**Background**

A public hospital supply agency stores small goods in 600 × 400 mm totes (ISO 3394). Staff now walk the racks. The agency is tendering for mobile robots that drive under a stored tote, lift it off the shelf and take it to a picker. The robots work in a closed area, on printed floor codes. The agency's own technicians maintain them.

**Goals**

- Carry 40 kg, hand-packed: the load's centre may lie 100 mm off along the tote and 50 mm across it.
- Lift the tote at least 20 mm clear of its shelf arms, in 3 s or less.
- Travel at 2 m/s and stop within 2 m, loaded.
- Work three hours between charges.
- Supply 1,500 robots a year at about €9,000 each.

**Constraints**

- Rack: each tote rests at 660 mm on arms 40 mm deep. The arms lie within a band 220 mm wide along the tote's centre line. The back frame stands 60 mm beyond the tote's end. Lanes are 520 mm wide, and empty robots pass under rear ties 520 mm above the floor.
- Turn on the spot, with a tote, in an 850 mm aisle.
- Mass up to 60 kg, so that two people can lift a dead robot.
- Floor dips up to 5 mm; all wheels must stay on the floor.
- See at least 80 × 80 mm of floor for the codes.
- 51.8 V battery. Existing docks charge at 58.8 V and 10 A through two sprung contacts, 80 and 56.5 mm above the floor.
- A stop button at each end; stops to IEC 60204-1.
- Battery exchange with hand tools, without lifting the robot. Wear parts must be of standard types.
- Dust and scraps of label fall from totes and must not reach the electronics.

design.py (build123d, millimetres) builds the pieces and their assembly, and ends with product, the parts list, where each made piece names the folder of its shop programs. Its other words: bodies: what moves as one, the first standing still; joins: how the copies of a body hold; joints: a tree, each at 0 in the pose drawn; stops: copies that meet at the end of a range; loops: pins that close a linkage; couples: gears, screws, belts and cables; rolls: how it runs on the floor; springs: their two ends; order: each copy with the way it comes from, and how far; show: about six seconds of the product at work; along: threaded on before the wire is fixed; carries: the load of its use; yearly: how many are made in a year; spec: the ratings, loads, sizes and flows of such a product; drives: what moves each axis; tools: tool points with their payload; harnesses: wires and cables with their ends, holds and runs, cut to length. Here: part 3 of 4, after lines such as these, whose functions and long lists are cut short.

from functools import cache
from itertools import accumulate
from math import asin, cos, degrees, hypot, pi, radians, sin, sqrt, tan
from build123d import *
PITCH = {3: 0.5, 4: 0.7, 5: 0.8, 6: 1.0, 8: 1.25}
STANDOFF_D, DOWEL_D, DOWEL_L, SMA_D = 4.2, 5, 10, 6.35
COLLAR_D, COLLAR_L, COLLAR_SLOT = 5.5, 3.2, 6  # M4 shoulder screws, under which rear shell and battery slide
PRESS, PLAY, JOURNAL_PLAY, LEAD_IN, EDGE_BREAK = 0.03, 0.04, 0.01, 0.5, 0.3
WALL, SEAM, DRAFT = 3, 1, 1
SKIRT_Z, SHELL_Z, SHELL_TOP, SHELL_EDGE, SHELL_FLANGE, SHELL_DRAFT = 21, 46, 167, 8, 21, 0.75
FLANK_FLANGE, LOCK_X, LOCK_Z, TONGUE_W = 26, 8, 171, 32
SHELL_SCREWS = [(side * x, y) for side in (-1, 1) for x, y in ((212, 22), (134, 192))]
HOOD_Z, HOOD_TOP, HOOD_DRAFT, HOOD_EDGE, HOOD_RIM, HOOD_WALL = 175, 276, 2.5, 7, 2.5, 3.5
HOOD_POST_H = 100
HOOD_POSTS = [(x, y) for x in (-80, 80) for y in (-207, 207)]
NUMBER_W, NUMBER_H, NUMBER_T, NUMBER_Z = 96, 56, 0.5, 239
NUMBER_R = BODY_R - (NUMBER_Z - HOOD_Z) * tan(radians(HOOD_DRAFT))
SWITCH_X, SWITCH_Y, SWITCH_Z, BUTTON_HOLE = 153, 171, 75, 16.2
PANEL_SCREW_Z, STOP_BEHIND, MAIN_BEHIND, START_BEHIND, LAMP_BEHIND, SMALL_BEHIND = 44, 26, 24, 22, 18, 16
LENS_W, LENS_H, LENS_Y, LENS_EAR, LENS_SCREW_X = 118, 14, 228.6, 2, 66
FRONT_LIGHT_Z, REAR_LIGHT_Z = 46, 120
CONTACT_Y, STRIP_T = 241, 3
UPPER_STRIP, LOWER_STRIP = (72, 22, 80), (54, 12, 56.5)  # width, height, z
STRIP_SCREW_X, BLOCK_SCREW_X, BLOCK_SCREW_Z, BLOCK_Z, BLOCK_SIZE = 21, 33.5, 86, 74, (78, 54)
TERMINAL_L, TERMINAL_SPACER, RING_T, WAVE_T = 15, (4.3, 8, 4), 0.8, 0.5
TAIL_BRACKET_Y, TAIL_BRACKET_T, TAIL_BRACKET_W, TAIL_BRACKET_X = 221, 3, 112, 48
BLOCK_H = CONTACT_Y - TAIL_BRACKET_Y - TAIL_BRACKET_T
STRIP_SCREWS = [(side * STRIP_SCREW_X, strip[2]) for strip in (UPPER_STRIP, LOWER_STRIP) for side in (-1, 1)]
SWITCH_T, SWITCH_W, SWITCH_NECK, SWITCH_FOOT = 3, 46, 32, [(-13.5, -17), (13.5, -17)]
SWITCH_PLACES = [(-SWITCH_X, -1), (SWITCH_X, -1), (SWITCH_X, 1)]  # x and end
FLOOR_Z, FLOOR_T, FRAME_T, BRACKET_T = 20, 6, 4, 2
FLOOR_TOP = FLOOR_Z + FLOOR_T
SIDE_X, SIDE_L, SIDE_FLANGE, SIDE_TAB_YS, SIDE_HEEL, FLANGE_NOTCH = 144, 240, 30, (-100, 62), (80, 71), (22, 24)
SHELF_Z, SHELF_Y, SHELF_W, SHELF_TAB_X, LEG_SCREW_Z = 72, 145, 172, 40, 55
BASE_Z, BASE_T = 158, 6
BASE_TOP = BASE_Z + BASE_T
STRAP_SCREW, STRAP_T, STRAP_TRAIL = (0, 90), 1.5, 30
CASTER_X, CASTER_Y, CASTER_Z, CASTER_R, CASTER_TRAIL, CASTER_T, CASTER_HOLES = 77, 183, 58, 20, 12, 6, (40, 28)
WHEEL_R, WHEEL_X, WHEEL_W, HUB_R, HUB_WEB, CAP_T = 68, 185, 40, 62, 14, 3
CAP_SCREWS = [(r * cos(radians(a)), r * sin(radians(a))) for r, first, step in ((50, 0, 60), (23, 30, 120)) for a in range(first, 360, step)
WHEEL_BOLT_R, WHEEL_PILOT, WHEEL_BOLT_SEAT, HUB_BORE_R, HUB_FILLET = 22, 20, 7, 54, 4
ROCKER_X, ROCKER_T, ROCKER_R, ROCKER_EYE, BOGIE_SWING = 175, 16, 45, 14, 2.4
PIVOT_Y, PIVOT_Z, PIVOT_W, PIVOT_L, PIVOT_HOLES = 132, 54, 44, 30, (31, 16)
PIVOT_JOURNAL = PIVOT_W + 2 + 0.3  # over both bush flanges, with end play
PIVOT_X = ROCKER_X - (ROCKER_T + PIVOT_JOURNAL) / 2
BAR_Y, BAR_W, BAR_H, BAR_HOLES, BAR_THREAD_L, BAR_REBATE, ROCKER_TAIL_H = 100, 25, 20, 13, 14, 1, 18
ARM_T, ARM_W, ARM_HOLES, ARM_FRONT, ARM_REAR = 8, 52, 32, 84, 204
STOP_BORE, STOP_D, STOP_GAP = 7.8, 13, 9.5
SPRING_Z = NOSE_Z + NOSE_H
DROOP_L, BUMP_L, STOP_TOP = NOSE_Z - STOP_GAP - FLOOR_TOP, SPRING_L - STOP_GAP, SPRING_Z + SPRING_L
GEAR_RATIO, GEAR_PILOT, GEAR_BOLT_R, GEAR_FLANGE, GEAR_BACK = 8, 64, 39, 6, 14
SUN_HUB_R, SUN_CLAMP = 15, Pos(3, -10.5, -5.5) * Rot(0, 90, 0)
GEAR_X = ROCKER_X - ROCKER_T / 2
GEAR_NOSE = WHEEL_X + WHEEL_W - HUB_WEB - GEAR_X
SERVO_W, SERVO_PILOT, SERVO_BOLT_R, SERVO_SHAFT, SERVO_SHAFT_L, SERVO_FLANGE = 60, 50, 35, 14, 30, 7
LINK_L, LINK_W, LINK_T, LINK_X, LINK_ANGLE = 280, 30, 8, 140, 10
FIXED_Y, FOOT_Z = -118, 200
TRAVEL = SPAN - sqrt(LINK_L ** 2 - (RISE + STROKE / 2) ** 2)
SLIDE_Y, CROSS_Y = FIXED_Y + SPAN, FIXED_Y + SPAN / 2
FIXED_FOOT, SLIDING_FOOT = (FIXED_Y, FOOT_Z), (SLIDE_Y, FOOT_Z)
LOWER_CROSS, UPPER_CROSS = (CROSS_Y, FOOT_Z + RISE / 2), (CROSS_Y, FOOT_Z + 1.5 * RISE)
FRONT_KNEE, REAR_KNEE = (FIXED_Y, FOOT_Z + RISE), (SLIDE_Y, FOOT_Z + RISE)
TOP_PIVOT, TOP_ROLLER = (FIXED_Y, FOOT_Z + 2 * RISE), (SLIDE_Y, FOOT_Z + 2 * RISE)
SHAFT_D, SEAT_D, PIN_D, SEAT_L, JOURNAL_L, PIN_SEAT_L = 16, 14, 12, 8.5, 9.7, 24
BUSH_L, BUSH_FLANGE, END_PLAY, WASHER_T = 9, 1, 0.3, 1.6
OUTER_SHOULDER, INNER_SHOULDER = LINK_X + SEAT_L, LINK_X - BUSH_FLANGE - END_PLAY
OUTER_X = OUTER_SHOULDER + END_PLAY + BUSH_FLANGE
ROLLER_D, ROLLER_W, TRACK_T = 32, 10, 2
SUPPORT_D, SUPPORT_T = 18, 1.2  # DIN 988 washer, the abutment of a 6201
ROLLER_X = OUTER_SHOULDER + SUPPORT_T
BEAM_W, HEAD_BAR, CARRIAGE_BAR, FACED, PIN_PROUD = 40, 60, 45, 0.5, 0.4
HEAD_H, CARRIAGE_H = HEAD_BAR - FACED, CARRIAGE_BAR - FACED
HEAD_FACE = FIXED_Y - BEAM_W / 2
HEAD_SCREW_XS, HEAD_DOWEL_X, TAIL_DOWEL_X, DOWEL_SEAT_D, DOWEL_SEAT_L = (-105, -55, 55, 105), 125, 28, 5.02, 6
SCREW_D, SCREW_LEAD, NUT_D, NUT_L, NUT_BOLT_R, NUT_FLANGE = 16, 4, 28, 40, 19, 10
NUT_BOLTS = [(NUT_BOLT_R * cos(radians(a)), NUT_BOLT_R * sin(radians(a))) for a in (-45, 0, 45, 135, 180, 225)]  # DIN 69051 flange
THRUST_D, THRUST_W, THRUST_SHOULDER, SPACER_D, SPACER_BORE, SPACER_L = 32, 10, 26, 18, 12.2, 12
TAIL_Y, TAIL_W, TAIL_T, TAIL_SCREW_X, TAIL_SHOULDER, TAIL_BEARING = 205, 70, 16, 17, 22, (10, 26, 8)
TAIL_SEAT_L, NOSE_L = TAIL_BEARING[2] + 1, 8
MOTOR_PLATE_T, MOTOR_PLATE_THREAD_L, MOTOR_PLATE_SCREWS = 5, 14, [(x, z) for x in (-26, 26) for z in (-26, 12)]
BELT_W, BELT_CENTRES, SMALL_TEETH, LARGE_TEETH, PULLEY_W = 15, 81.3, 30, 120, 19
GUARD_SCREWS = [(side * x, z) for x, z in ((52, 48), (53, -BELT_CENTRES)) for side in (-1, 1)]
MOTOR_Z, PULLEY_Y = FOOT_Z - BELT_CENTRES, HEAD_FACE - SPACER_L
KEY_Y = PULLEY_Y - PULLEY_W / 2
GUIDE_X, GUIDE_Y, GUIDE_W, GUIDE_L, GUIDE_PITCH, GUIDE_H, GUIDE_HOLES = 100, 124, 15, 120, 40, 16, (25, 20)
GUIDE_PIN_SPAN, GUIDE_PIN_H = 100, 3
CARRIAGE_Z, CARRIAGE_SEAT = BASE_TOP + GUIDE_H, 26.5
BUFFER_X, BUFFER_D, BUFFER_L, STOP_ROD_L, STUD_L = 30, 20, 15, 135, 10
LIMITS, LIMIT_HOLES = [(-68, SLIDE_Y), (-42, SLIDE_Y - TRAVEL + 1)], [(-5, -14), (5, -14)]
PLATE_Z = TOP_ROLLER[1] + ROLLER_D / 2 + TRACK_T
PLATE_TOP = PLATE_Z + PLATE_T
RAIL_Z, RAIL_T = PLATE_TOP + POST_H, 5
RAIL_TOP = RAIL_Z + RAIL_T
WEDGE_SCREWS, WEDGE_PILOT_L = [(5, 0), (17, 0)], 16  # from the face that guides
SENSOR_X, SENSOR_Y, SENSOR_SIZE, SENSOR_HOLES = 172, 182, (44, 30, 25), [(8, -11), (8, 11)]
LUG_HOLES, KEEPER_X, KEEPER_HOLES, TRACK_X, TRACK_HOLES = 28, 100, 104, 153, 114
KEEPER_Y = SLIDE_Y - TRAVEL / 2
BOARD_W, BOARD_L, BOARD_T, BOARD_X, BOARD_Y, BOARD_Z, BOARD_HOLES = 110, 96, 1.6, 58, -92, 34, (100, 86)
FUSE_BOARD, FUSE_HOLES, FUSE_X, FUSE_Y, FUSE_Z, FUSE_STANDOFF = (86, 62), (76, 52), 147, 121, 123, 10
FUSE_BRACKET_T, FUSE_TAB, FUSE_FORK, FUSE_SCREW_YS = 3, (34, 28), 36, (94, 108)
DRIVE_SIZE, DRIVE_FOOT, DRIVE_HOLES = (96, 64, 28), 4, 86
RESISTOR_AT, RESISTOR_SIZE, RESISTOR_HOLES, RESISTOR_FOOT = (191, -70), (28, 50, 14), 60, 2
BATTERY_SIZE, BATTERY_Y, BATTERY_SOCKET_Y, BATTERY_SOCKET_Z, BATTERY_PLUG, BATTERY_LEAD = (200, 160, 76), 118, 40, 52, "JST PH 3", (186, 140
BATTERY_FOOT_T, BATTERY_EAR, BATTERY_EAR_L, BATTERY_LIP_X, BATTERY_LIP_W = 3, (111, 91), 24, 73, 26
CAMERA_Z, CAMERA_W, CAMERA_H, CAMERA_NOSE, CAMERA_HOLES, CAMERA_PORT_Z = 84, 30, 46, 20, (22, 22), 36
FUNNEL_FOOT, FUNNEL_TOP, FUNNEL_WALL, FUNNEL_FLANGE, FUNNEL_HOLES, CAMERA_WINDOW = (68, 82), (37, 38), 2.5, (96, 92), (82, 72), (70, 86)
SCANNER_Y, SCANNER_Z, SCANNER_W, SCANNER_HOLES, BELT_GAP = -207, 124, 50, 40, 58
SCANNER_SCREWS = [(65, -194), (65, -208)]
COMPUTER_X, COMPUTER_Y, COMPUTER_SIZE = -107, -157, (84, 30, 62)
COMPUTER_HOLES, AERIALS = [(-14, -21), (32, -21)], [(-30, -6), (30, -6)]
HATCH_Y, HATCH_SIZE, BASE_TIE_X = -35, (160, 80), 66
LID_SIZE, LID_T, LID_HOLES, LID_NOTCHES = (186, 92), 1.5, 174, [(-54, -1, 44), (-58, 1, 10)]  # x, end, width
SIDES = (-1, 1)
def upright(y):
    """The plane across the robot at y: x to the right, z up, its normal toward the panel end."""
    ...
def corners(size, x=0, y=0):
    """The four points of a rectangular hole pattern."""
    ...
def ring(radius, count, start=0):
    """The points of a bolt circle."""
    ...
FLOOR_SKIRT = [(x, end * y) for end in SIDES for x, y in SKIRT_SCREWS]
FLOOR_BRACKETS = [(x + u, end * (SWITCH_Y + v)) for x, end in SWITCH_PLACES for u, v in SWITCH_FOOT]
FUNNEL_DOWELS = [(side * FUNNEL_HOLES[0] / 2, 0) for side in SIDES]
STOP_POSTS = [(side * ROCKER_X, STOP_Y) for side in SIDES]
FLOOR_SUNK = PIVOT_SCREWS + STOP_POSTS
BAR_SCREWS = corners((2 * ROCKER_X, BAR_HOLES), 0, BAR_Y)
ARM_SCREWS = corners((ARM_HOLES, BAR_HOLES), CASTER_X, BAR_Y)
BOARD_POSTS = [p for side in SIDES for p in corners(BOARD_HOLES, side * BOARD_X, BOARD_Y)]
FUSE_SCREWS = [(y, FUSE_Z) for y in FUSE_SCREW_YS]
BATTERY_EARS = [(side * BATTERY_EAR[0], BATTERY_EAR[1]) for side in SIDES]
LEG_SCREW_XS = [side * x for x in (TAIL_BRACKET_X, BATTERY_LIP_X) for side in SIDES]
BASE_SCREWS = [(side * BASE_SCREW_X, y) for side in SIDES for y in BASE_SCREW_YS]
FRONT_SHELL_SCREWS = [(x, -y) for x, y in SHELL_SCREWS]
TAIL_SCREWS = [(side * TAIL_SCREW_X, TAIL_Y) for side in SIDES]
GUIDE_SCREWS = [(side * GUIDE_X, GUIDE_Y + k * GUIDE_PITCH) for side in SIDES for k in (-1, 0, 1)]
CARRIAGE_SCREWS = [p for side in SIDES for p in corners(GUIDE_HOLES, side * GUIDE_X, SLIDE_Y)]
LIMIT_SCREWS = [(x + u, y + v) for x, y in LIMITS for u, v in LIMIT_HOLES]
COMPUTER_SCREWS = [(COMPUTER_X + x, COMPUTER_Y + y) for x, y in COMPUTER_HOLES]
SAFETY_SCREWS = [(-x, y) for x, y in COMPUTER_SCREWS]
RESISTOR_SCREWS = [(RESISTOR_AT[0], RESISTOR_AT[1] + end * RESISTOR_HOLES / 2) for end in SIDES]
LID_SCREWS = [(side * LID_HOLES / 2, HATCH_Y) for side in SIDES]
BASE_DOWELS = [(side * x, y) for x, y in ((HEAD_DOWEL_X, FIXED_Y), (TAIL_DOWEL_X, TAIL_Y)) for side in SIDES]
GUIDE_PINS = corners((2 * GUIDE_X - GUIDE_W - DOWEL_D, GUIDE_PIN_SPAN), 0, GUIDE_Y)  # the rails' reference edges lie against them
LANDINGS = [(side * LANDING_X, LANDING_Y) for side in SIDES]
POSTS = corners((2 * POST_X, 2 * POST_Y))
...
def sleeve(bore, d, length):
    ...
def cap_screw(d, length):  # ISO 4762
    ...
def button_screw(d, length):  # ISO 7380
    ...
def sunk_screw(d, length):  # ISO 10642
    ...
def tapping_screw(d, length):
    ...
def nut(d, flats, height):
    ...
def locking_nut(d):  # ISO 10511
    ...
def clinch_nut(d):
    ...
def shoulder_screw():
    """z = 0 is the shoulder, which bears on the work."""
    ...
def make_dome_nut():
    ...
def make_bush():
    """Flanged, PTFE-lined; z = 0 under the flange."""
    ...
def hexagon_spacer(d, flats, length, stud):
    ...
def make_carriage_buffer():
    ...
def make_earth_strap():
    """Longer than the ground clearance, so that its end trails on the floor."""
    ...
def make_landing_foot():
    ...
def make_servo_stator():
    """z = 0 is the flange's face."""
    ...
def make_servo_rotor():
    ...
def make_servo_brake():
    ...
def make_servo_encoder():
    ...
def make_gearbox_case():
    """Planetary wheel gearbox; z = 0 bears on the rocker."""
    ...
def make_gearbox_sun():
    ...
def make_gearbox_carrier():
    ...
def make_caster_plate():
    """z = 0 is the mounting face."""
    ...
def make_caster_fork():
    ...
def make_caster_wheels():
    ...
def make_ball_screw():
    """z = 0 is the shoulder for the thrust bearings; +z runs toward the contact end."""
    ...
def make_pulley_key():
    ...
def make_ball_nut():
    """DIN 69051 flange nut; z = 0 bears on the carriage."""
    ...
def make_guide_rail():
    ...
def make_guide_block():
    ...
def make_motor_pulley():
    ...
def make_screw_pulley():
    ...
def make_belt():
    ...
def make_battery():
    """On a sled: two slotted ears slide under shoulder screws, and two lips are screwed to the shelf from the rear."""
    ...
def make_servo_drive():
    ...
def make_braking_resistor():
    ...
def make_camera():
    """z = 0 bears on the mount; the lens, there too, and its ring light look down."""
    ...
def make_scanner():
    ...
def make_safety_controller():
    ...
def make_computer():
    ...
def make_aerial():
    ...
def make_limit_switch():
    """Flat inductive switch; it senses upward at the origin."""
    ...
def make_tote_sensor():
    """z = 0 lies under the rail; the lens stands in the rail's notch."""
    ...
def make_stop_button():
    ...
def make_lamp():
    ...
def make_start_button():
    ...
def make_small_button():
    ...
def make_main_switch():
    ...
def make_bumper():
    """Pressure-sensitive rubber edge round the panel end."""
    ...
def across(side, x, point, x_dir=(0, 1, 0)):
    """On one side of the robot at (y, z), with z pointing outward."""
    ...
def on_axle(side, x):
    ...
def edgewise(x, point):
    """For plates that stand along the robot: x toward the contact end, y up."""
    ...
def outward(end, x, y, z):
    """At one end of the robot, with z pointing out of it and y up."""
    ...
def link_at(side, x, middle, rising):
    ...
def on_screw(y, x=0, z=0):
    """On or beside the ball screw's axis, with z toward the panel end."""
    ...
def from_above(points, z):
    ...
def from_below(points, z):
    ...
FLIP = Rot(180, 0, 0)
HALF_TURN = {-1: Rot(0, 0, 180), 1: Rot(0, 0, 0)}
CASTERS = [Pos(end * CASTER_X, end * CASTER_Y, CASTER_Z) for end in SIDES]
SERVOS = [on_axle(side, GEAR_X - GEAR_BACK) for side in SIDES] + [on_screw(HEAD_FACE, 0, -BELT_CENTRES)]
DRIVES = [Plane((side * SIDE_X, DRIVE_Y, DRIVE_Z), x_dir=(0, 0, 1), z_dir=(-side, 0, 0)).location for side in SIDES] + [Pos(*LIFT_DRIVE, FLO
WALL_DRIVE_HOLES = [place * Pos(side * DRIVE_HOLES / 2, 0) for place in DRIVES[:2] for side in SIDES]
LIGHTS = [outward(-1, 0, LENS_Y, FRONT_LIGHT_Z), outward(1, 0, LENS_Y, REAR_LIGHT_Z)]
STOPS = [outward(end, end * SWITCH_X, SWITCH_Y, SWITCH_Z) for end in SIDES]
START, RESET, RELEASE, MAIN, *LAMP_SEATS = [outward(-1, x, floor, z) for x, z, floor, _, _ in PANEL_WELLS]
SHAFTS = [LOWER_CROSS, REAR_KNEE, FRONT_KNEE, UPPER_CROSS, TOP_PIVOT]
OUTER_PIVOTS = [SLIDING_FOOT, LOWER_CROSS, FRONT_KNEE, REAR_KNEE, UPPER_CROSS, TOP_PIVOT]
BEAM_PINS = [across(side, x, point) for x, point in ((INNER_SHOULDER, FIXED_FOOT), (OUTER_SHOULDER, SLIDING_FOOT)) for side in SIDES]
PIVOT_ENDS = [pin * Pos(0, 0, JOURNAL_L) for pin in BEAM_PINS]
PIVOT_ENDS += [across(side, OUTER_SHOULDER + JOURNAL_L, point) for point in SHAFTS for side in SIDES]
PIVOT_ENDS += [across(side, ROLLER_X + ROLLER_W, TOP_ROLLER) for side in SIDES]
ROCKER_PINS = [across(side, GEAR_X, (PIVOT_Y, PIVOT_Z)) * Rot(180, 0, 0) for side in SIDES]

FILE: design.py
PIVOT_ENDS += [pin * Pos(0, 0, PIVOT_JOURNAL) for pin in ROCKER_PINS]
TERMINALS = [upright(CONTACT_Y).location * Pos(0, strip[2]) for strip in (UPPER_STRIP, LOWER_STRIP)]
NUT_FACE = outward(1, 0, SLIDE_Y + BEAM_W / 2, FOOT_Z)
STOP_RODS = [outward(1, side * BUFFER_X, FIXED_Y + BEAM_W / 2, FOOT_Z) for side in SIDES]
SHELF_TOP = SHELF_Z + FRAME_T
FUSES = outward(1, FUSE_X, FUSE_Y, FUSE_Z)

if __name__ == "__main__":
    switch_bracket, rocker, pivot_block, rocker_pin = make_switch_bracket(), make_rocker(), make_pivot_block(), make_rocker_pin()
    stop_post, hub, tread, wheel_cap = make_stop_post(), make_wheel_hub(), make_tread(), make_wheel_cap()
    link, cross_shaft, beam_pin, lug, keeper, track = make_link(), make_cross_shaft(), make_beam_pin(), make_pivot_lug(), make_keeper(), make_roller_track()
    post, rail, end_guide, side_guide = make_post(), make_rail(), make_end_guide(), make_side_guide()
    stop_cup, lens, light_board, number_plate = make_stop_cup(), make_lens(), make_light_board(), make_number_plate()
    stator, rotor, brake, encoder, servo_drive = make_servo_stator(), make_servo_rotor(), make_servo_brake(), make_servo_encoder(), make_servo_drive()
    bush, wide_washer, dowel = make_bush(), sleeve(6.4, 18, WASHER_T), sleeve(0, DOWEL_D, DOWEL_L)
    assembly = Compound(children=[
        Pos(0, 0, FLOOR_Z) * make_floor_plate(),  # Floor plate-1
        Pos(-SIDE_X, 0, FLOOR_TOP) * make_left_wall(),  # Left wall-1
        Pos(SIDE_X, 0, FLOOR_TOP) * make_right_wall(),  # Right wall-1
        Pos(0, SHELF_Y, FLOOR_TOP) * Rot(0, 0, 90) * make_battery_shelf(),  # Battery shelf-1
        Pos(-CASTER_X, -CASTER_Y, FLOOR_TOP) * make_caster_bridge(),  # Caster bridge-1
        *[place * clinch_nut(5) for place in from_below(BASE_SCREWS, BASE_Z - FRAME_T)],  # Wall nut
        *[outward(1, x, TAIL_BRACKET_Y - FRAME_T, LEG_SCREW_Z) * FLIP * clinch_nut(5) for x in LEG_SCREW_XS],  # Shelf nut
        *[place * Pos(0, 0, -FRAME_T) * FLIP * clinch_nut(4) for place in WALL_DRIVE_HOLES],  # Drive nut
        *[across(1, SIDE_X, point) * FLIP * clinch_nut(4) for point in FUSE_SCREWS],  # Fuse nut
        *[place * sleeve(3, STANDOFF_D, BOARD_Z - FLOOR_Z) for place in from_above(BOARD_POSTS, FLOOR_Z)],  # Board standoff
        *[place * make_caster_plate() for place in CASTERS],  # Caster plate
        *[place * make_caster_fork() for place in CASTERS],  # Caster fork
        *[place * edgewise(0, (CASTER_TRAIL, CASTER_R - CASTER_Z)) * make_caster_wheels() for place in CASTERS],  # Caster wheels
        *[place * Pos(x, y, -CASTER_T) * FLIP * cap_screw(4, 12) for place in CASTERS for x, y in corners(CASTER_HOLES)],  # Caster screw
        Pos(*STRAP_SCREW, FLOOR_Z) * make_earth_strap(),  # Earth strap-1
        Pos(*STRAP_SCREW, FLOOR_Z - STRAP_T) * FLIP * button_screw(4, 8),  # Strap screw-1

        *[edgewise(side * PIVOT_X, (PIVOT_Y, PIVOT_Z)) * pivot_block for side in SIDES],  # Pivot block
        *[place * sunk_screw(5, 16) for place in from_below(FLOOR_SUNK, FLOOR_Z)],  # Floor screw
        *[Pos(side * PIVOT_X, 0) * across(end, PIVOT_W / 2, (PIVOT_Y, PIVOT_Z)) * bush for side in SIDES for end in SIDES],  # Pivot bush
        *[place * rocker_pin for place in ROCKER_PINS],  # Rocker pin
        *[edgewise(side * ROCKER_X, (0, WHEEL_R)) * rocker for side in SIDES],  # Rocker

        Pos(0, BAR_Y, CASTER_Z) * make_bogie_bar(),  # Bogie bar-1
        *[place * cap_screw(5, 30) for place in from_above(BAR_SCREWS, CASTER_Z + ROCKER_TAIL_H)],  # Bar screw
        CASTERS[1] * make_caster_arm(),  # Caster arm-1
        *[place * sunk_screw(5, 20) for place in from_above(ARM_SCREWS, CASTER_Z + ARM_T)],  # Arm screw
        *[place * stop_post for place in from_above(STOP_POSTS, FLOOR_TOP)],  # Stop post
        *[place * sleeve(STOP_BORE, STOP_D, DROOP_L) for place in from_above(STOP_POSTS, FLOOR_TOP)],  # Droop stop
        *[place * sleeve(STOP_BORE, STOP_D, BUMP_L) for place in from_above(STOP_POSTS, STOP_TOP - BUMP_L)],  # Bump stop
        *[place * make_bogie_spring() for place in from_above(STOP_POSTS, SPRING_Z)],  # Bogie spring
        *[place * sleeve(5.3, 20, 1.5) for place in from_above(STOP_POSTS, STOP_TOP)],  # Seat washer
        *[place * cap_screw(5, 10) for place in from_above(STOP_POSTS, STOP_TOP + 1.5)],  # Seat screw
        *[on_axle(side, GEAR_X) * make_gearbox_case() for side in SIDES],  # Gearbox case
        *[on_axle(side, GEAR_X) * make_gearbox_sun() for side in SIDES],  # Gearbox sun
        *[on_axle(side, GEAR_X) * make_gearbox_carrier() for side in SIDES],  # Gearbox carrier
        *[on_axle(side, GEAR_X - GEAR_FLANGE) * Pos(x, y) * FLIP * cap_screw(5, 16) for side in SIDES for x, y in ring(GEAR_BOLT_R, 4)],  # Gearbox screw
        *[on_axle(side, GEAR_X) * SUN_CLAMP * cap_screw(3, 10) for side in SIDES],  # Clamp screw
        *[place * stator for place in SERVOS],  # Servo stator
        *[place * rotor for place in SERVOS],  # Servo rotor
        *[place * brake for place in SERVOS],  # Servo brake
        *[place * encoder for place in SERVOS],  # Servo encoder
        *[place * Pos(x, y, -SERVO_FLANGE) * FLIP * cap_screw(5, 20) for place in SERVOS for x, y in ring(SERVO_BOLT_R, 4, 45)],  # Servo screw
        *[on_axle(side, WHEEL_X) * hub for side in SIDES],  # Wheel hub
        *[on_axle(side, WHEEL_X) * tread for side in SIDES],  # Tread
        *[on_axle(side, GEAR_X + GEAR_NOSE + WHEEL_BOLT_SEAT) * Pos(x, y) * cap_screw(6, 16) for side in SIDES for x, y in ring(WHEEL_BOLT_R, 6)],  # Wheel bolt
        *[on_axle(side, WHEEL_X + WHEEL_W) * wheel_cap for side in SIDES],  # Wheel cap
        *[on_axle(side, WHEEL_X + WHEEL_W + CAP_T) * Pos(x, y) * sunk_screw(3, 10) for side in SIDES for x, y in CAP_SCREWS],  # Cap screw

        Pos(0, 0, BASE_Z) * make_lift_base(),  # Lift base-1
        *[place * cap_screw(5, 14) for place in from_above(BASE_SCREWS, BASE_TOP)],  # Base screw
        *[place * dowel for place in from_above(BASE_DOWELS, BASE_Z)],  # Base dowel
        *[place * dowel for place in from_above(GUIDE_PINS, BASE_TOP + GUIDE_PIN_H - DOWEL_L)],  # Rail dowel
        Pos(0, HATCH_Y, BASE_TOP) * make_hatch_lid(),  # Hatch lid-1
        *[place * button_screw(4, 8) for place in from_above(LID_SCREWS, BASE_TOP + LID_T)],  # Lid screw
        Pos(0, *FIXED_FOOT) * make_head_beam(),  # Head beam-1
        *[place * cap_screw(6, 16) for place in from_below([(x, FIXED_Y) for x in HEAD_SCREW_XS], BASE_Z)],  # Head screw
        *[Pos(side * GUIDE_X, GUIDE_Y, BASE_TOP) * make_guide_rail() for side in SIDES],  # Guide rail
        *[Pos(side * GUIDE_X, SLIDE_Y, BASE_TOP) * make_guide_block() for side in SIDES],  # Guide block
        *[place * cap_screw(3, 10) for place in from_above(GUIDE_SCREWS, BASE_TOP + 5.5)],  # Guide rail screw
        Pos(0, *SLIDING_FOOT) * make_carriage_beam(),  # Carriage beam-1
        *[place * cap_screw(3, 30) for place in from_above(CARRIAGE_SCREWS, CARRIAGE_Z + CARRIAGE_SEAT)],  # Carriage screw
        *[place * cap_screw(4, 8) for place in from_below([(x, SLIDE_Y) for x, _ in LIMITS], CARRIAGE_Z)],  # Flag screw
        *[place * hexagon_spacer(6, 10, STOP_ROD_L, STUD_L) for place in STOP_RODS],  # Stop rod
        *[place * Pos(0, 0, STOP_ROD_L) * wide_washer for place in STOP_RODS],  # Buffer washer
        *[place * Pos(0, 0, STOP_ROD_L + WASHER_T) * make_carriage_buffer() for place in STOP_RODS],  # Carriage buffer
        *[place * make_limit_switch() for place in from_above(LIMITS, BASE_TOP)],  # Limit switch
        *[place * cap_screw(3, 12) for place in from_above(LIMIT_SCREWS, BASE_TOP + 6)],  # Limit screw
        on_screw(FIXED_Y) * FLIP * make_ball_screw(),  # Ball screw-1
        NUT_FACE * make_ball_nut(),  # Ball nut-1
        *[NUT_FACE * Pos(x, y, NUT_FLANGE) * cap_screw(5, 20) for x, y in NUT_BOLTS],  # Flange screw
        *[on_screw(FIXED_Y - k * THRUST_W) * sleeve(PIN_D, 19, THRUST_W) for k in range(2)],  # Thrust inner ring
        *[on_screw(FIXED_Y - k * THRUST_W) * sleeve(19.1, THRUST_D, THRUST_W) for k in range(2)],  # Thrust outer ring
        on_screw(TAIL_Y) * make_tail_block(),  # Tail block-1
        on_screw(TAIL_Y) * sleeve(TAIL_BEARING[0], 15.1, TAIL_BEARING[2]),  # Tail inner ring-1
        on_screw(TAIL_Y) * sleeve(15.2, *TAIL_BEARING[1:]),  # Tail outer ring-1
        *[place * cap_screw(5, 16) for place in from_below(TAIL_SCREWS, BASE_Z)],  # Tail screw
        on_screw(HEAD_FACE) * make_motor_plate(),  # Motor plate-1
        *[on_screw(HEAD_FACE - MOTOR_PLATE_T, x, z) * button_screw(6, 16) for x, z in MOTOR_PLATE_SCREWS],  # Motor plate screw
        *[SERVOS[2] * Pos(x, y, MOTOR_PLATE_T) * sleeve(5.3, 10, 1) for x, y in ring(SERVO_BOLT_R, 4, 45)],  # Servo washer
        *[SERVOS[2] * Pos(x, y, MOTOR_PLATE_T + 1) * locking_nut(5) for x, y in ring(SERVO_BOLT_R, 4, 45)],  # Servo nut
        on_screw(HEAD_FACE) * make_pulley_spacer(),  # Pulley spacer-1
        on_screw(KEY_Y) * make_pulley_key(),  # Pulley key-1
        on_screw(PULLEY_Y) * make_screw_pulley(),  # Large pulley-1
        on_screw(PULLEY_Y - PULLEY_W) * nut(PIN_D, 19, 7),  # Lock nut-1
        on_screw(PULLEY_Y, 0, -BELT_CENTRES) * make_motor_pulley(),  # Small pulley-1
        SERVOS[2] * Pos(0, 0, SPACER_L + PULLEY_W) * sleeve(5.3, 20, 1.5),  # Seat washer-3
        SERVOS[2] * Pos(0, 0, SPACER_L + PULLEY_W + 1.5) * cap_screw(5, 10),  # Seat screw-3
        on_screw(KEY_Y + BELT_W / 2) * make_belt(),  # Belt-1
        on_screw(HEAD_FACE - MOTOR_PLATE_T) * make_belt_guard(),  # Belt guard-1
        *[on_screw(HEAD_FACE - MOTOR_PLATE_T - WALL, x, z) * button_screw(4, 8) for x, z in GUARD_SCREWS],  # Guard screw

        *[place * beam_pin for place in BEAM_PINS],  # Beam pin
        *[link_at(side, LINK_X, middle, 1) * link for middle in (LOWER_CROSS, UPPER_CROSS) for side in SIDES],  # Link
        *[link_at(side, OUTER_X, middle, -1) * link for middle in (LOWER_CROSS, UPPER_CROSS) for side in SIDES],  # Link
        *[edgewise(0, point) * cross_shaft for point in SHAFTS],  # Cross shaft
        edgewise(0, TOP_ROLLER) * make_roller_shaft(),  # Roller shaft-1
        *[across(side, LINK_X, FIXED_FOOT) * FLIP * bush for side in SIDES],  # Foot bush
        *[across(side, OUTER_X, point) * FLIP * bush for side in SIDES for point in OUTER_PIVOTS],  # Link bush
        *[place * wide_washer for place in PIVOT_ENDS],  # End washer
        *[place * Pos(0, 0, WASHER_T) * button_screw(6, 10) for place in PIVOT_ENDS],  # End screw
        *[across(side, OUTER_SHOULDER, TOP_ROLLER) * sleeve(PIN_D + 2 * PLAY, SUPPORT_D, SUPPORT_T) for side in SIDES],  # Support washer
        *[across(side, ROLLER_X, TOP_ROLLER) * sleeve(PIN_D, 18.4, ROLLER_W) for side in SIDES],  # Roller inner ring
        *[across(side, ROLLER_X, TOP_ROLLER) * sleeve(18.5, ROLLER_D, ROLLER_W) for side in SIDES],  # Roller outer ring
        *[across(side, LINK_X + LINK_T, TOP_PIVOT, (0, -side, 0)) * FLIP * lug for side in SIDES],  # Pivot lug
        *[edgewise(side * KEEPER_X, (KEEPER_Y, TOP_ROLLER[1])) * keeper for side in SIDES],  # Keeper

        Pos(0, 0, PLATE_Z) * make_top_plate(),  # Top plate-1
        *[place * sunk_screw(4, 12) for place in from_above(PLATE_SCREWS, PLATE_TOP)],  # Plate screw
        *[Pos(side * TRACK_X, KEEPER_Y, PLATE_Z - TRACK_T) * track for side in SIDES],  # Roller track
        *[place * sunk_screw(4, 12) for place in from_above(TRACK_SCREWS, PLATE_TOP)],  # Track screw
        *[place * locking_nut(4) for place in from_below(TRACK_SCREWS, PLATE_Z - TRACK_T)],  # Track nut
        *[place * make_landing_foot() for place in from_above(LANDINGS, CARRIAGE_Z + CARRIAGE_H)],  # Landing foot
        *[place * nut(8, 13, 4) for place in from_below(LANDINGS, PLATE_Z)],  # Jam nut
        *[place * make_dome_nut() for place in from_above(LANDINGS, PLATE_TOP)],  # Dome nut
        *[place * post for place in from_above(POSTS, PLATE_TOP)],  # Post
        *[place * button_screw(5, 16) for place in from_below(POST_SCREWS, PLATE_Z)],  # Post screw
        *[HALF_TURN[side] * Pos(0, 0, RAIL_Z) * rail for side in SIDES],  # Rail
        *[place * sunk_screw(5, 16) for place in from_above(POST_SCREWS, RAIL_TOP)],  # Rail screw
        *[HALF_TURN[side] * place * Pos(0, 0, RAIL_TOP) * end_guide for side in SIDES for place in WEDGE_PLACES[:2]],  # End guide
        *[HALF_TURN[side] * WEDGE_PLACES[2] * Pos(0, 0, RAIL_TOP) * side_guide for side in SIDES],  # Side guide
        *[HALF_TURN[side] * place * Pos(x, y, RAIL_Z) * FLIP * tapping_screw(4.2, 19) for side in SIDES for place in WEDGE_PLACES for x, y in WEDGE_SCREWS],  # Guide screw
        *[HALF_TURN[side] * Pos(SENSOR_X, SENSOR_Y, RAIL_Z) * make_tote_sensor() for side in SIDES],  # Tote sensor
        *[HALF_TURN[side] * Pos(SENSOR_X + x, SENSOR_Y + y, RAIL_TOP) * sunk_screw(3, 10) for side in SIDES for x, y in SENSOR_HOLES],  # Sensor screw

        Pos(0, BATTERY_Y, SHELF_TOP) * make_battery(),  # Battery-1
        *[place * shoulder_screw() for place in from_above(BATTERY_EARS, SHELF_TOP) + from_above(SHELL_SCREWS, BASE_TOP)],  # Shoulder screw
        *[outward(1, side * BATTERY_LIP_X, TAIL_BRACKET_Y + BATTERY_FOOT_T, LEG_SCREW_Z) * button_screw(5, 10) for side in SIDES],  # Battery screw
        *[place * servo_drive for place in DRIVES],  # Servo drive
        *[place * Pos(side * DRIVE_HOLES / 2, 0, DRIVE_FOOT) * cap_screw(4, 10) for place in DRIVES for side in SIDES],  # Drive screw
        Pos(*RESISTOR_AT, BASE_Z) * FLIP * make_braking_resistor(),  # Braking resistor-1
        *[place * button_screw(4, 8) for place in from_below(RESISTOR_SCREWS, BASE_Z - RESISTOR_FOOT)],  # Resistor screw
        Pos(-BOARD_X, BOARD_Y, BOARD_Z) * make_controller_board(),  # Controller board-1
        Pos(BOARD_X, BOARD_Y, BOARD_Z) * make_power_board(),  # Power board-1
        *[place * button_screw(3, 8) for place in from_above(BOARD_POSTS, BOARD_Z + BOARD_T)],  # Board screw
        FUSES * make_fuse_bracket(),  # Fuse bracket-1
        *[across(1, SIDE_X + FRAME_T + FUSE_BRACKET_T, point) * cap_screw(4, 10) for point in FUSE_SCREWS],  # Fuse bracket screw
        *[FUSES * Pos(x, y) * sleeve(3, STANDOFF_D, FUSE_STANDOFF) for x, y in corners(FUSE_HOLES)],  # Fuse standoff
        FUSES * Pos(0, 0, FUSE_STANDOFF) * make_fuse_board(),  # Fuse board-1
        *[FUSES * Pos(x, y, FUSE_STANDOFF + BOARD_T) * button_screw(3, 8) for x, y in corners(FUSE_HOLES)],  # Board screw
        *[place * dowel for place in from_above(FUNNEL_DOWELS, FLOOR_Z)],  # Dowel
        Pos(0, 0, FLOOR_TOP) * make_camera_mount(),  # Camera mount-1
        Pos(0, 0, CAMERA_Z) * make_camera(),  # Floor camera-1
        *[place * button_screw(3, 8) for place in from_below(corners(CAMERA_HOLES), CAMERA_Z - FUNNEL_WALL)],  # Camera screw
        *[place * button_screw(4, 8) for place in from_above(corners(FUNNEL_HOLES), FLOOR_TOP + WALL)],  # Mount screw
        Pos(0, SCANNER_Y, SCANNER_Z) * make_scanner_bracket(),  # Scanner bracket-1
        Pos(0, SCANNER_Y, SCANNER_Z) * make_scanner(),  # Scanner-1
        *[Pos(side * SCANNER_HOLES / 2, SCANNER_Y, SCANNER_Z - BRACKET_T) * FLIP * button_screw(3, 8) for side in SIDES],  # Scanner screw
        Pos(COMPUTER_X, COMPUTER_Y, BASE_TOP) * make_computer(),  # Computer-1
        *[Pos(COMPUTER_X + x, COMPUTER_Y + y, BASE_TOP + COMPUTER_SIZE[2]) * make_aerial() for x, y in AERIALS],  # Aerial
        Pos(-COMPUTER_X, COMPUTER_Y, BASE_TOP) * make_safety_controller(),  # Safety controller-1
        *[place * cap_screw(4, 10) for place in from_above(COMPUTER_SCREWS + SAFETY_SCREWS, BASE_TOP + 4)],  # Computer screw

        *[Pos(x, end * SWITCH_Y, FLOOR_TOP) * HALF_TURN[end] * switch_bracket for x, end in SWITCH_PLACES],  # Switch bracket
        outward(1, 0, TAIL_BRACKET_Y, BLOCK_Z) * make_contact_bracket(),  # Contact bracket-1
        *[outward(1, side * TAIL_BRACKET_X, TAIL_BRACKET_Y + TAIL_BRACKET_T, LEG_SCREW_Z) * button_screw(5, 10) for side in SIDES],  # Leg screw
        *[place * button_screw(4, 8) for place in from_above(FLOOR_BRACKETS, FLOOR_TOP + SWITCH_T)],  # Bracket screw
        *[place * button_screw(4, 8) for place in from_above(SCANNER_SCREWS, BASE_TOP + BRACKET_T)],  # Bracket screw
        make_control_panel(),  # Control panel-1
        *[outward(-1, side * SWITCH_X, SWITCH_Y - SWITCH_T, PANEL_SCREW_Z) * FLIP * tapping_screw(3.5, 13) for side in SIDES],  # Panel screw
        *[place * stop_cup for place in STOPS],  # Stop cup
        *[place * Pos(0, 0, WALL) * make_stop_button() for place in STOPS],  # Stop button
        MAIN * make_main_switch(),  # Main switch-1
        START * make_start_button(),  # Start button-1
        RESET * make_small_button(),  # Reset button-1
        RELEASE * make_small_button(),  # Release button-1
        LAMP_SEATS[0] * make_lamp(),  # Blue lamp-1
        LAMP_SEATS[1] * make_lamp(),  # Red lamp-1
        LAMP_SEATS[2] * make_lamp(),  # Green lamp-1
        LAMP_SEATS[3] * make_lamp(),  # White lamp-1
        *[place * Pos(0, 0, -SWITCH_T) * FLIP * sleeve(16, 20, 4) for place in (*STOPS, MAIN * Pos(0, 0, -WALL))],  # Panel nut
        *[place * Pos(0, 0, -WALL) * FLIP * sleeve(16, 20, 4) for place in (START, *LAMP_SEATS)],  # Panel nut
        *[place * Pos(0, 0, -WALL) * FLIP * nut(8, 10, 2.5) for place in (RESET, RELEASE)],  # Button nut
        *[place * lens for place in LIGHTS],  # Lens
        *[place * Pos(0, 0, -BOARD_T) * light_board for place in LIGHTS],  # Light board
        *[LIGHTS[0] * Pos(side * LENS_SCREW_X, 0, -BOARD_T) * FLIP * tapping_screw(2.9, 9.5) for side in SIDES],  # Front lens screw
        *[outward(1, side * LENS_SCREW_X, TAIL_BRACKET_Y, REAR_LIGHT_Z) * sleeve(3, STANDOFF_D, 6) for side in SIDES],  # Lens standoff
        *[LIGHTS[1] * Pos(side * LENS_SCREW_X, 0, LENS_EAR) * button_screw(3, 8) for side in SIDES],  # Rear lens screw
        outward(1, 0, CONTACT_Y - BLOCK_H, BLOCK_Z) * make_contact_block(),  # Contact block-1
        *[outward(1, side * BLOCK_SCREW_X, TAIL_BRACKET_Y, BLOCK_SCREW_Z) * FLIP * tapping_screw(3.5, 13) for side in SIDES],  # Panel screw
        outward(1, 0, CONTACT_Y, UPPER_STRIP[2]) * make_upper_strip(),  # Upper strip-1
        outward(1, 0, CONTACT_Y, LOWER_STRIP[2]) * make_lower_strip(),  # Lower strip-1
        *[outward(1, x, CONTACT_Y + STRIP_T, z) * sunk_screw(3, 12) for x, z in STRIP_SCREWS],  # Strip screw
        *[outward(1, x, CONTACT_Y - WALL, z) * FLIP * nut(3, 5.5, 2.4) for x, z in STRIP_SCREWS],  # Strip nut
        *[place * Pos(0, 0, -STRIP_T) * sleeve(0, 4, TERMINAL_L) for place in TERMINALS],  # Terminal stud
        *[place * sleeve(*TERMINAL_SPACER) for place in TERMINALS],  # Terminal spacer
        *[place * Pos(0, 0, TERMINAL_SPACER[2] + RING_T) * sleeve(4.3, 9, WAVE_T) for place in TERMINALS],  # Terminal washer
        *[place * Pos(0, 0, TERMINAL_SPACER[2] + RING_T + WAVE_T) * nut(4, 7, 3.2) for place in TERMINALS],  # Terminal nut

        make_front_skirt(),  # Front skirt-1
        HALF_TURN[-1] * make_rear_skirt(),  # Rear skirt-1
        make_bumper(),  # Bumper-1
        *[place * button_screw(4, 8) for place in from_above(FLOOR_SKIRT, FLOOR_TOP + WALL)],  # Skirt screw
        make_front_shell(),  # Front shell-1
        make_rear_shell(),  # Rear shell-1
        *[place * button_screw(4, 8) for place in from_above(FRONT_SHELL_SCREWS, SHELL_TOP)],  # Shell screw
        *[outward(1, side * LOCK_X, TAIL_Y + TAIL_T / 2 + WALL, LOCK_Z) * button_screw(3, 10) for side in SIDES],  # Lock screw
        *[place * hexagon_spacer(5, 8, HOOD_POST_H, BASE_T) for place in from_above(HOOD_POSTS, BASE_TOP)],  # Hood post
        make_hood(),  # Hood-1
        *[place * button_screw(5, 10) for place in from_above(HOOD_POSTS, BASE_TOP + HOOD_POST_H + WALL)],  # Hood screw
        *[HALF_TURN[end] * Pos(0, NUMBER_R + 0.03, NUMBER_Z) * Rot(HOOD_DRAFT, 0, 0) * number_plate for end in SIDES],  # Number plate
    ])


# ---------------------------------------------------------------- parts list

BLACK, BLACK_ANODISED, CHARCOAL, ORANGE = "#26272b paint", "#26272b anodised aluminium", "#2f3138 plastic", "#e2661c plastic"
SHEET_ALU, BAR_ALU, STEEL, S355, ALLOY = "aluminium 5052-H32", "aluminium 6061-T6", "mild steel S235", "structural steel S355", "alloy steel 42CrMo4"
SERVO = "servo motor 48 V 400 W, 60 mm flange, 1.27 Nm, 3000 rpm, with spring brake and batteryless multi-turn absolute encoder"
GEARBOX = "planetary wheel gearbox 64, 8:1, flange output with two ball bearings and oil seal"
CASTER = "twin-wheel AGV swivel caster 40 mm, polyurethane treads, sealed ball bearings, 100 kg, 60 kg at 10 km/h"
BALL_SCREW = f"ball screw {SCREW_D} x {SCREW_LEAD} with flange nut and wipers, ends machined"
GUIDE = "profile rail guide MGN15C, 120 long"
THRUST = "angular-contact ball bearing 7201 B, 12 x 32 x 10"


def made(name, material, finish):
    return {name: {"folder": name.lower().replace(" ", "_"), "material": material, "finish": finish}}


def bought(what, grams, finish, material="steel", threads=()):
    return {"bought": what, "grams": grams, "finish": finish, "material": material, "threads": list(threads)}


def thread(d, points, start, end, male=False, pitch=None):
    return [{"male": male, "d": d, "pitch": pitch or PITCH[d], "from": [x, y, start], "to": [x, y, end]} for x, y in points]


def panel_part(what, grams, finish, d=16, pitch=1):
    return bought(what, grams, finish, "PC", thread(d, CENTRE, 0, -11, True, pitch))


def copies(name, first, last=None):
    """Names of copies: the first so many, or from first to last."""
    return [f"{name}-{k}" for k in (range(first, last + 1) if last else range(1, first + 1))]


CENTRE = [(0, 0)]
SCREW_NOSE = PULLEY_Y - PULLEY_W - FIXED_Y

# The screws of wheels, bogie, casters, lift, cradle and charging strips go in with medium threadlocker; no join names it
STANDARD = {
    "CLINCH M5": ["Wall nut", "Shelf nut"], "CLINCH M4": ["Drive nut", "Fuse nut"],
    "STANDOFF M3x14": ["Board standoff"], "STANDOFF M3x10": ["Fuse standoff"], "STANDOFF M3x6": ["Lens standoff"],
    "ISO10642 M3x12": ["Strip screw"], "ISO10642 M4x12": ["Plate screw", "Track screw"], "ISO7089 M5": ["Servo washer"],
    "ISO10642 M3x10": ["Sensor screw", "Cap screw"], "ISO10642 M5x16": ["Floor screw", "Rail screw"], "ISO10642 M5x20": ["Arm screw"],
    "ISO4762 M3x10": ["Guide rail screw", "Clamp screw"], "ISO4762 M3x12": ["Limit screw"], "ISO4762 M3x30": ["Carriage screw"], "ISO4762 M4x8": ["Flag screw"],
    "ISO4762 M4x10": ["Drive screw", "Computer screw", "Fuse bracket screw"], "ISO4762 M4x12": ["Caster screw"], "ISO4762 M5x10": ["Seat screw"],
    "ISO4762 M5x14": ["Base screw"], "ISO4762 M5x16": ["Gearbox screw", "Tail screw"], "ISO4762 M5x20": ["Servo screw", "Flange screw"], "ISO4762 M5x30": ["Bar screw"],
    "ISO4762 M6x16": ["Wheel bolt", "Head screw"], "ISO7380 M3x8": ["Board screw", "Scanner screw", "Rear lens screw", "Camera screw"], "ISO7380 M3x10": ["Lock screw"],
    "ISO7380 M4x8": ["Bracket screw", "Skirt screw", "Shell screw", "Guard screw", "Strap screw", "Mount screw", "Lid screw", "Resistor screw"],
    "ISO7380 M5x10": ["Hood screw", "Battery screw", "Leg screw"], "ISO7380 M5x16": ["Post screw"], "ISO7380 M6x10": ["End screw"],
    "ISO7380 M6x16": ["Motor plate screw"], "TAPPING 2.9x9.5": ["Front lens screw"], "TAPPING 3.5x13": ["Panel screw"], "TAPPING 4.2x19": ["Guide screw"],
    "ISO4032 M3": ["Strip nut"], "ISO10511 M4": ["Track nut"], "ISO7040 M5": ["Servo nut"], "ISO4035 M8": ["Jam nut"], "DIN1587 M8": ["Dome nut"],
    "STUD M4x15": ["Terminal stud"], "DIN137 M4": ["Terminal washer"], "ISO4032 M4": ["Terminal nut"], "ISO2338 5x10": ["Dowel", "Base dowel", "Rail dowel"],
    "BEARING 6000": ["Tail inner ring", "Tail outer ring"], "BEARING 6201": ["Roller inner ring", "Roller outer ring"],
}
BLACKENED = ["Cap screw", "Plate screw", "Track screw", "Sensor screw", "Rail screw", "Post screw", "Guide screw", "Dome nut", "Jam nut", "Track nut", "Hood screw",
             "Lock screw"]

PIECES = {
    # The welded frame is steel, which keeps the centre of mass low under a raised tote.
    **made("Floor plate", STEEL, BLACK), **made("Left wall", STEEL, BLACK), **made("Right wall", STEEL, BLACK), **made("Battery shelf", STEEL, BLACK),
    **made("Caster bridge", STEEL, BLACK), **made("Switch bracket", S355, "zinc steel"), **made("Contact bracket", STEEL, "zinc steel"),
    **made("Scanner bracket", STEEL, "zinc steel"), **made("Camera mount", "PBT-GF30", "black plastic"), **made("Hatch lid", SHEET_ALU, BLACK_ANODISED),
    **made("Pivot block", BAR_ALU, "aluminium"), **made("Rocker", BAR_ALU, "aluminium"), **made("Rocker pin", ALLOY, "blackened steel"),
    **made("Stop post", "free-cutting steel 11SMnPb30", "zinc steel"), **made("Bogie bar", BAR_ALU, "aluminium"), **made("Caster arm", S355, "zinc steel"),
    **made("Bogie spring", "spring steel", "zinc steel"), **made("Fuse bracket", STEEL, "zinc steel"),
    **made("Wheel hub", BAR_ALU, "aluminium"), **made("Tread", "TPU", "#3c3c40 rubber"), **made("Wheel cap", SHEET_ALU, "#dedee2 paint"),
    **made("Lift base", SHEET_ALU, BLACK_ANODISED), **made("Head beam", BAR_ALU, BLACK_ANODISED),
    **made("Carriage beam", BAR_ALU, BLACK_ANODISED), **made("Tail block", BAR_ALU, "aluminium"), **made("Motor plate", BAR_ALU, BLACK_ANODISED),
    **made("Pulley spacer", ALLOY, "blackened steel"), **made("Link", S355, "blackened steel"), **made("Cross shaft", ALLOY, "blackened steel"),
    **made("Roller shaft", ALLOY, "blackened steel"), **made("Beam pin", ALLOY, "blackened steel"), **made("Pivot lug", S355, "blackened steel"),
    **made("Keeper", S355, "blackened steel"), **made("Roller track", "stainless steel 304", "stainless steel"),
    **made("Top plate", BAR_ALU, BLACK), **made("Post", BAR_ALU, BLACK), **made("Rail", "aluminium 7075-T6", BLACK_ANODISED),
    **made("End guide", "PA6", "#232326 plastic"), **made("Side guide", "PA6", "#232326 plastic"), **made("Belt guard", "PC-ABS", CHARCOAL),
    **made("Front shell", "PC-ABS", ORANGE), **made("Rear shell", "PC-ABS", ORANGE), **made("Hood", "PC-ABS", CHARCOAL),
    **made("Front skirt", "PC-ABS", CHARCOAL), **made("Rear skirt", "PC-ABS", CHARCOAL), **made("Control panel", "PC-ABS", CHARCOAL),
    **made("Stop cup", "PC-ABS", "#e9a825 plastic"), **made("Lens", "PC", "#eefaf6 plastic"), **made("Number plate", "PET", "white plastic"),
    **made("Contact block", "PA6 V0", "#efe3c4 plastic"), **made("Upper strip", "copper", "copper"), **made("Lower strip", "copper", "copper"),
    **made("Controller board", "FR4", "green"), **made("Power board", "FR4", "green"), **made("Fuse board", "FR4", "green"), **made("Light board", "FR4", "white"),

    **{name: {"bought": size, **({"finish": "blackened steel"} if name in BLACKENED else {})} for size, names in STANDARD.items() for name in names},
    **{name: bought("flanged PTFE-lined bush 12 x 14 x 9", 4, "bronze", "bronze") for name in ("Pivot bush", "Foot bush", "Link bush")},
    **{name: bought("washer ISO 7093 M6, 6.4 x 18 x 1.6", 3, "zinc steel") for name in ("End washer", "Buffer washer")},
    "Seat washer": bought("wide washer 5.3 x 20 x 1.5", 3, "zinc steel"),
    "Support washer": bought("hardened support washer DIN 988 S 12 x 18 x 1.2", 1, "steel"),
    "Terminal spacer": bought("tinned copper spacer 4.3 x 8 x 4", 1, "nickel", "copper"),
    "Shoulder screw": bought(f"low-head shoulder screw M4, shoulder {COLLAR_D} x {COLLAR_L}", 2, "blackened steel", threads=thread(4, CENTRE, 0, -6, True)),
    "Pulley key": bought("parallel key DIN 6885 A 4 x 4 x 14", 2, "steel"),
    "Lock nut": bought("bearing lock nut M12 x 1 with locking set screw", 11, "blackened steel", threads=thread(12, CENTRE, 0, 7, pitch=1)),
    "Panel nut": bought("ring nut M16 x 1", 3, "nickel", "brass", thread(16, CENTRE, 0, 4, pitch=1)),
    "Button nut": bought("panel nut M8 x 0.75", 1, "nickel", "brass", thread(8, CENTRE, 0, 2.5, pitch=0.75)),
    **{name: bought(f"hexagon spacer M{d} x {length}, male and female", grams, "zinc steel",
                    threads=thread(d, CENTRE, 0, -stud, True) + thread(d, CENTRE, length, length - 2 * d))
       for name, d, length, stud, grams in (("Hood post", 5, HOOD_POST_H, BASE_T, 42), ("Stop rod", 6, STOP_ROD_L, STUD_L, 90))},
    **{name: bought(f"polyurethane buffer sleeve 95 A, {STOP_BORE} x {STOP_D} x {length}", grams, "black rubber", "TPU")
       for name, length, grams in (("Droop stop", DROOP_L, 1.5), ("Bump stop", BUMP_L, 3))},
    "Earth strap": bought("antistatic strap, conductive rubber, 12 x 66", 2, "black rubber", "rubber"),
    "Carriage buffer": bought("polyurethane buffer 20 x 15 with M6 stud", 12, "black rubber", "TPU", thread(6, CENTRE, 0, -STUD_L, True)),
    "Landing foot": bought("buffer screw M8 x 95 with polyurethane pad", 42, "blackened steel", threads=thread(8, CENTRE, 104, 9, True)),

    "Caster plate": bought(CASTER, 115, "zinc steel"),
    "Caster fork": bought(CASTER, 80, "zinc steel"),
    "Caster wheels": bought(CASTER, 90, "black rubber", "aluminium"),
    "Servo stator": bought(SERVO, 900, "black paint", "aluminium"),
    "Servo rotor": bought(SERVO, 330, "steel", threads=thread(5, CENTRE, SERVO_SHAFT_L, SERVO_SHAFT_L - 12)),
    "Servo brake": bought(SERVO, 380, "aluminium"),
    "Servo encoder": bought(SERVO, 90, "black plastic", "PBT-GF30"),
    "Gearbox case": bought(GEARBOX, 850, "steel", threads=thread(5, ring(SERVO_BOLT_R, 4, 45), -GEAR_BACK, 0)),
    "Gearbox sun": bought(GEARBOX, 90, "steel", threads=[{"male": False, "d": 3, "pitch": PITCH[3], "from": list((SUN_CLAMP * Pos(0, 0, -3.5)).position),
                                                          "to": list((SUN_CLAMP * Pos(0, 0, -13)).position)}]),
    "Gearbox carrier": bought(GEARBOX, 360, "steel", threads=thread(6, ring(WHEEL_BOLT_R, 6), GEAR_NOSE, GEAR_NOSE - 11)),
    "Ball screw": bought(BALL_SCREW, 520, "steel", threads=thread(12, CENTRE, SCREW_NOSE - NOSE_L, SCREW_NOSE + 2, True, 1)),
    "Ball nut": bought(BALL_SCREW, 190, "steel"),
    "Guide rail": bought(GUIDE, 125, "steel"),
    "Guide block": bought(GUIDE, 60, "steel", threads=thread(3, corners(GUIDE_HOLES), GUIDE_H, GUIDE_H - 4)),
    "Thrust inner ring": bought(THRUST, 12, "steel"),
    "Thrust outer ring": bought(THRUST, 25, "steel"),
    "Small pulley": bought(f"toothed pulley HTD 3M, {SMALL_TEETH} teeth, flanged, bore 14 with keyway", 32, "aluminium", "aluminium"),
    "Large pulley": bought(f"toothed pulley HTD 3M, {LARGE_TEETH} teeth, bore 12 with keyway", 330, "aluminium", "aluminium"),
    "Belt": bought("toothed belt HTD 411-3M-15", 16, "black rubber", "rubber"),

    "Battery": bought("lithium-ion battery pack 51.8 V 12 Ah, 40 A (80 A peak), with fuse, protection board, thermistor, CAN and XT60 lead",
                      5600, "#2d5fa8 paint", "aluminium"),
    "Servo drive": bought("servo drive 20-80 V, 10 A (30 A peak), isolated CANopen, separate 24 V 0.1 A logic supply, two-channel inputs for safe torque off "
                          "and for safe stop 1 with a monitored ramp, brake output with release input, and braking chopper", 260, "#8d9299 paint", "aluminium"),
    "Braking resistor": bought("braking resistor 10 ohm, 50 W (500 J a pulse), aluminium case, with leads", 50, "aluminium", "aluminium"),
    "Safety controller": bought("safety controller 24 V 2.5 W, PL d: two pulsed stop chains, 8k2 edge, field, release and watchdog inputs (IEC 61131-2, 6 mA), "
                                "two pairs of test-pulsed outputs and a contactor output", 180, "#d9b21c plastic", "PC"),
    "Computer": bought("navigation computer 24 V 8 W with Wi-Fi radio, CAN and two PoE ports", 280, "black paint", "aluminium"),
    "Aerial": bought("Wi-Fi stub aerial, RP-SMA", 5, "black plastic", "ABS", thread(SMA_D, CENTRE, 0, 7, pitch=0.7)),
    "Floor camera": bought("floor-code camera, 58 x 68 degrees, with ring light, PoE 3 W", 90, "black paint", "aluminium", thread(3, corners(CAMERA_HOLES), 0, 7)),
    "Scanner": bought("laser obstacle scanner 50 x 50 x 70, PoE 3.6 W, with two field outputs", 130, "black plastic", "aluminium",
                      thread(3, [(side * SCANNER_HOLES / 2, 0) for side in SIDES], 0, 7)),
    "Limit switch": bought("flat inductive proximity switch 30 x 18 x 10, 24 V PNP, with lead", 15, "#d9822b plastic", "PBT-GF30"),
    "Tote sensor": bought("diffuse photoelectric sensor 24 V PNP, M8 connector", 45, "black plastic", "aluminium", thread(3, SENSOR_HOLES, 0, -7)),
    "Bumper": bought("pressure-sensitive safety edge 10 x 8, self-adhesive, 540 long, 8k2, with lead", 40, "#2a2b30 rubber", "rubber"),
    # Buttons, switch and lamps are plug-in types; each is one piece with its head
    "Stop button": panel_part("emergency stop button 16 mm, two NC contacts, 24 V 2 A", 18, "#d3301c plastic"),
    "Main switch": panel_part("rotary main switch 16 mm, 72 V DC 3 A", 20, "black plastic"),
    "Start button": panel_part("lit push button 16 mm, 24 V", 15, "#e4eeff plastic"),
    "Reset button": panel_part("push button 8 mm, 24 V 1 A", 4, "#5a2430 plastic", 8, 0.75),
    "Release button": panel_part("latching push button 8 mm, 24 V 1 A, black", 4, "black plastic", 8, 0.75),
    **{f"{colour} lamp": panel_part(f"LED pilot lamp 16 mm, 24 V 15 mA, {colour.lower()}", 9, f"{shade} plastic")
       for colour, shade in (("Blue", "#3f63b5"), ("Red", "#b0382e"), ("Green", "#a6f0b4"), ("White", "#c9cdc8"))},
}
PIECES["Computer"]["threads"] = thread(SMA_D, AERIALS, COMPUTER_SIZE[2] + 6, COMPUTER_SIZE[2], True, 0.7)


# ---------------------------------------------------------------- bodies and joints

X, Y, Z = [1, 0, 0], [0, 1, 0], [0, 0, 1]
LEFT, FRONT, BELOW = [-1, 0, 0], [0, -1, 0], [0, 0, -1]
HANDS = [(1, -1, "left"), (2, 1, "right")]  # copy, side, name
ENDS = [(1, -1, "front"), (2, 1, "rear")]
WALLS = ["Left wall-1", "Right wall-1"]


def pivot_ends(first, last):
    return copies("End washer", first, last) + copies("End screw", first, last)


def link_bushes(k, stage):
    first = 6 * k - 5 + 3 * stage
    return copies("Link bush", first, first + 2)


def servo_case(k):
    return [f"Servo {part}-{k}" for part in ("stator", "brake", "encoder")]


def hinge(name, on, moves, at, axis=X, **more):
    return {"name": name, "type": "hinge", "on": on, "moves": moves, "at": list(at), "axis": axis, **more}


BODIES = {
    "chassis": ["Floor plate-1"],
    "bogie": ["Bogie bar-1", "Caster arm-1", "Caster plate-2", *copies("Caster screw", 5, 8), *copies("Bar screw", 4), *copies("Arm screw", 4),
              *[c for name in ("Rocker", "Rocker pin", "Gearbox case") for c in copies(name, 2)], *pivot_ends(17, 18),
              *servo_case(1), *servo_case(2), *copies("Gearbox screw", 8), *copies("Servo screw", 8)],
    "carriage": ["Carriage beam-1", "Ball nut-1", *copies("Guide block", 2), *copies("Carriage screw", 8), *copies("Flag screw", 2),
                 *copies("Flange screw", 6), *copies("Beam pin", 3, 4), *pivot_ends(3, 4)],
    "ball screw": ["Ball screw-1", *copies("Thrust inner ring", 2), "Tail inner ring-1", "Pulley spacer-1", "Pulley key-1", "Large pulley-1", "Lock nut-1"],
    "lift rotor": ["Servo rotor-3", "Small pulley-1", "Seat washer-3", "Seat screw-3"],
    "lower frame": [*copies("Link", 2), *copies("Cross shaft", 2), *copies("Foot bush", 2), *pivot_ends(5, 8)],
    "upper frame": [*copies("Link", 3, 4), *copies("Cross shaft", 3, 4), "Roller shaft-1", *copies("Support washer", 2), *copies("Roller inner ring", 2),
                    *pivot_ends(9, 12), *pivot_ends(15, 16)],
    "cradle": ["Top plate-1", "Cross shaft-5", *pivot_ends(13, 14), *copies("Post", 4), *copies("End guide", 4), *copies("Track screw", 4),
               *copies("Track nut", 4), *copies("Sensor screw", 4), *copies("Guide screw", 12), *[c for name in ("Plate screw", "Post screw", "Rail screw") for c in copies(name, 8)],
               *[c for name in ("Pivot lug", "Keeper", "Roller track", "Landing foot", "Jam nut", "Dome nut", "Rail", "Side guide", "Tote sensor") for c in copies(name, 2)]],
}
INNER_MID, OUTER_MID = LINK_X + LINK_T / 2, OUTER_X + LINK_T / 2
JOINTS = [
    # Both wheels and the rear caster ride on one bogie, so that all four stand on a floor that is 5 mm uneven; the floor sets its angle against the springs.
    hinge("bogie", "chassis", "bogie", (PIVOT_X, PIVOT_Y, PIVOT_Z), range=[-BOGIE_SWING, BOGIE_SWING], holds_by="load"),
    # The carriage's 69 mm raise the cradle by the whole stroke.
    {"name": "lift", "type": "slide", "on": "chassis", "moves": "carriage", "at": [GUIDE_X, SLIDE_Y, BASE_TOP + 7], "axis": FRONT, "range": [0, TRAVEL]},
    hinge("ball screw", "chassis", "ball screw", (0, FIXED_Y - THRUST_W, FOOT_Z), Y),
    hinge("lift rotor", "chassis", "lift rotor", (0, HEAD_FACE, MOTOR_Z), Y),
    hinge("scissor foot", "chassis", "lower frame", (INNER_MID, *FIXED_FOOT)),
    *[hinge(f"{hand} lower cross", "lower frame", f"{hand} lower link", (side * OUTER_MID, *LOWER_CROSS)) for _, side, hand in HANDS],
    hinge("scissor knee", "right lower link", "upper frame", (OUTER_MID, *FRONT_KNEE)),
    *[hinge(f"{hand} upper cross", "upper frame", f"{hand} upper link", (side * OUTER_MID, *UPPER_CROSS)) for _, side, hand in HANDS],
    hinge("cradle pivot", "right upper link", "cradle", (OUTER_MID, *TOP_PIVOT)),
]
LOOPS = [
    {"between": ["left lower link", "upper frame"], "at": [-OUTER_MID, *FRONT_KNEE], "axis": X},
    {"between": ["left upper link", "cradle"], "at": [-OUTER_MID, *TOP_PIVOT], "axis": X},
    {"between": ["cradle", "upper frame"], "at": [KEEPER_X, *TOP_ROLLER], "axis": X, "type": "slot", "along": Y},
]
COUPLES = [
    {"follows": "ball screw", "drive": "lift", "ratio": 360 / SCREW_LEAD, "between": ["Ball screw-1", "Ball nut-1"], "unit": True},
    {"follows": "lift rotor", "drive": "ball screw", "between": ["Small pulley-1", "Large pulley-1"], "belt": "Belt-1"},
]
END_STOPS = [{"joint": "lift", "at": 0, "between": ["Landing foot-1", "Carriage beam-1"]},
             {"joint": "lift", "at": TRAVEL, "between": ["Carriage beam-1", "Carriage buffer-1"]}]  # the buffers stand 0.3 further on
END_STOPS += [{"joint": "bogie", "at": way * BOGIE_SWING, "between": ["Rocker-2", f"{name} stop-2"]} for way, name in zip(SIDES, ("Bump", "Droop"))]
SPRINGS = [{"copy": f"Bogie spring-{k}", "from": ["bogie", [*post, SPRING_Z]], "to": ["chassis", [*post, STOP_TOP]]} for k, post in enumerate(STOP_POSTS, 1)]
JOINS = [
    *[[member, "Floor plate-1", "weld"] for member in ("Battery shelf-1", "Caster bridge-1", *WALLS)],  # MIG fillets, stitched
    *[[c, "Battery shelf-1", "press"] for c in copies("Shelf nut", 4)],
    *[[c, "Floor plate-1", "press"] for c in copies("Board standoff", 8) + copies("Dowel", 2)],
    *[[c, "Contact bracket-1", "press"] for c in copies("Lens standoff", 2)],
    *[[c, "Fuse bracket-1", "press"] for c in copies("Fuse standoff", 4)], *[[c, WALLS[1], "press"] for c in copies("Fuse nut", 2)],
    *[[c, "Lift base-1", "press"] for c in copies("Base dowel", 4) + copies("Rail dowel", 4)],
    ["Terminal stud-1", "Upper strip-1", "press"], ["Terminal stud-2", "Lower strip-1", "press"],
    *[[c, "Hood-1", "glue"] for c in copies("Number plate", 2)],
    ["Tail inner ring-1", "Ball screw-1", "press"], ["Bumper-1", "Front skirt-1", "glue"],
]
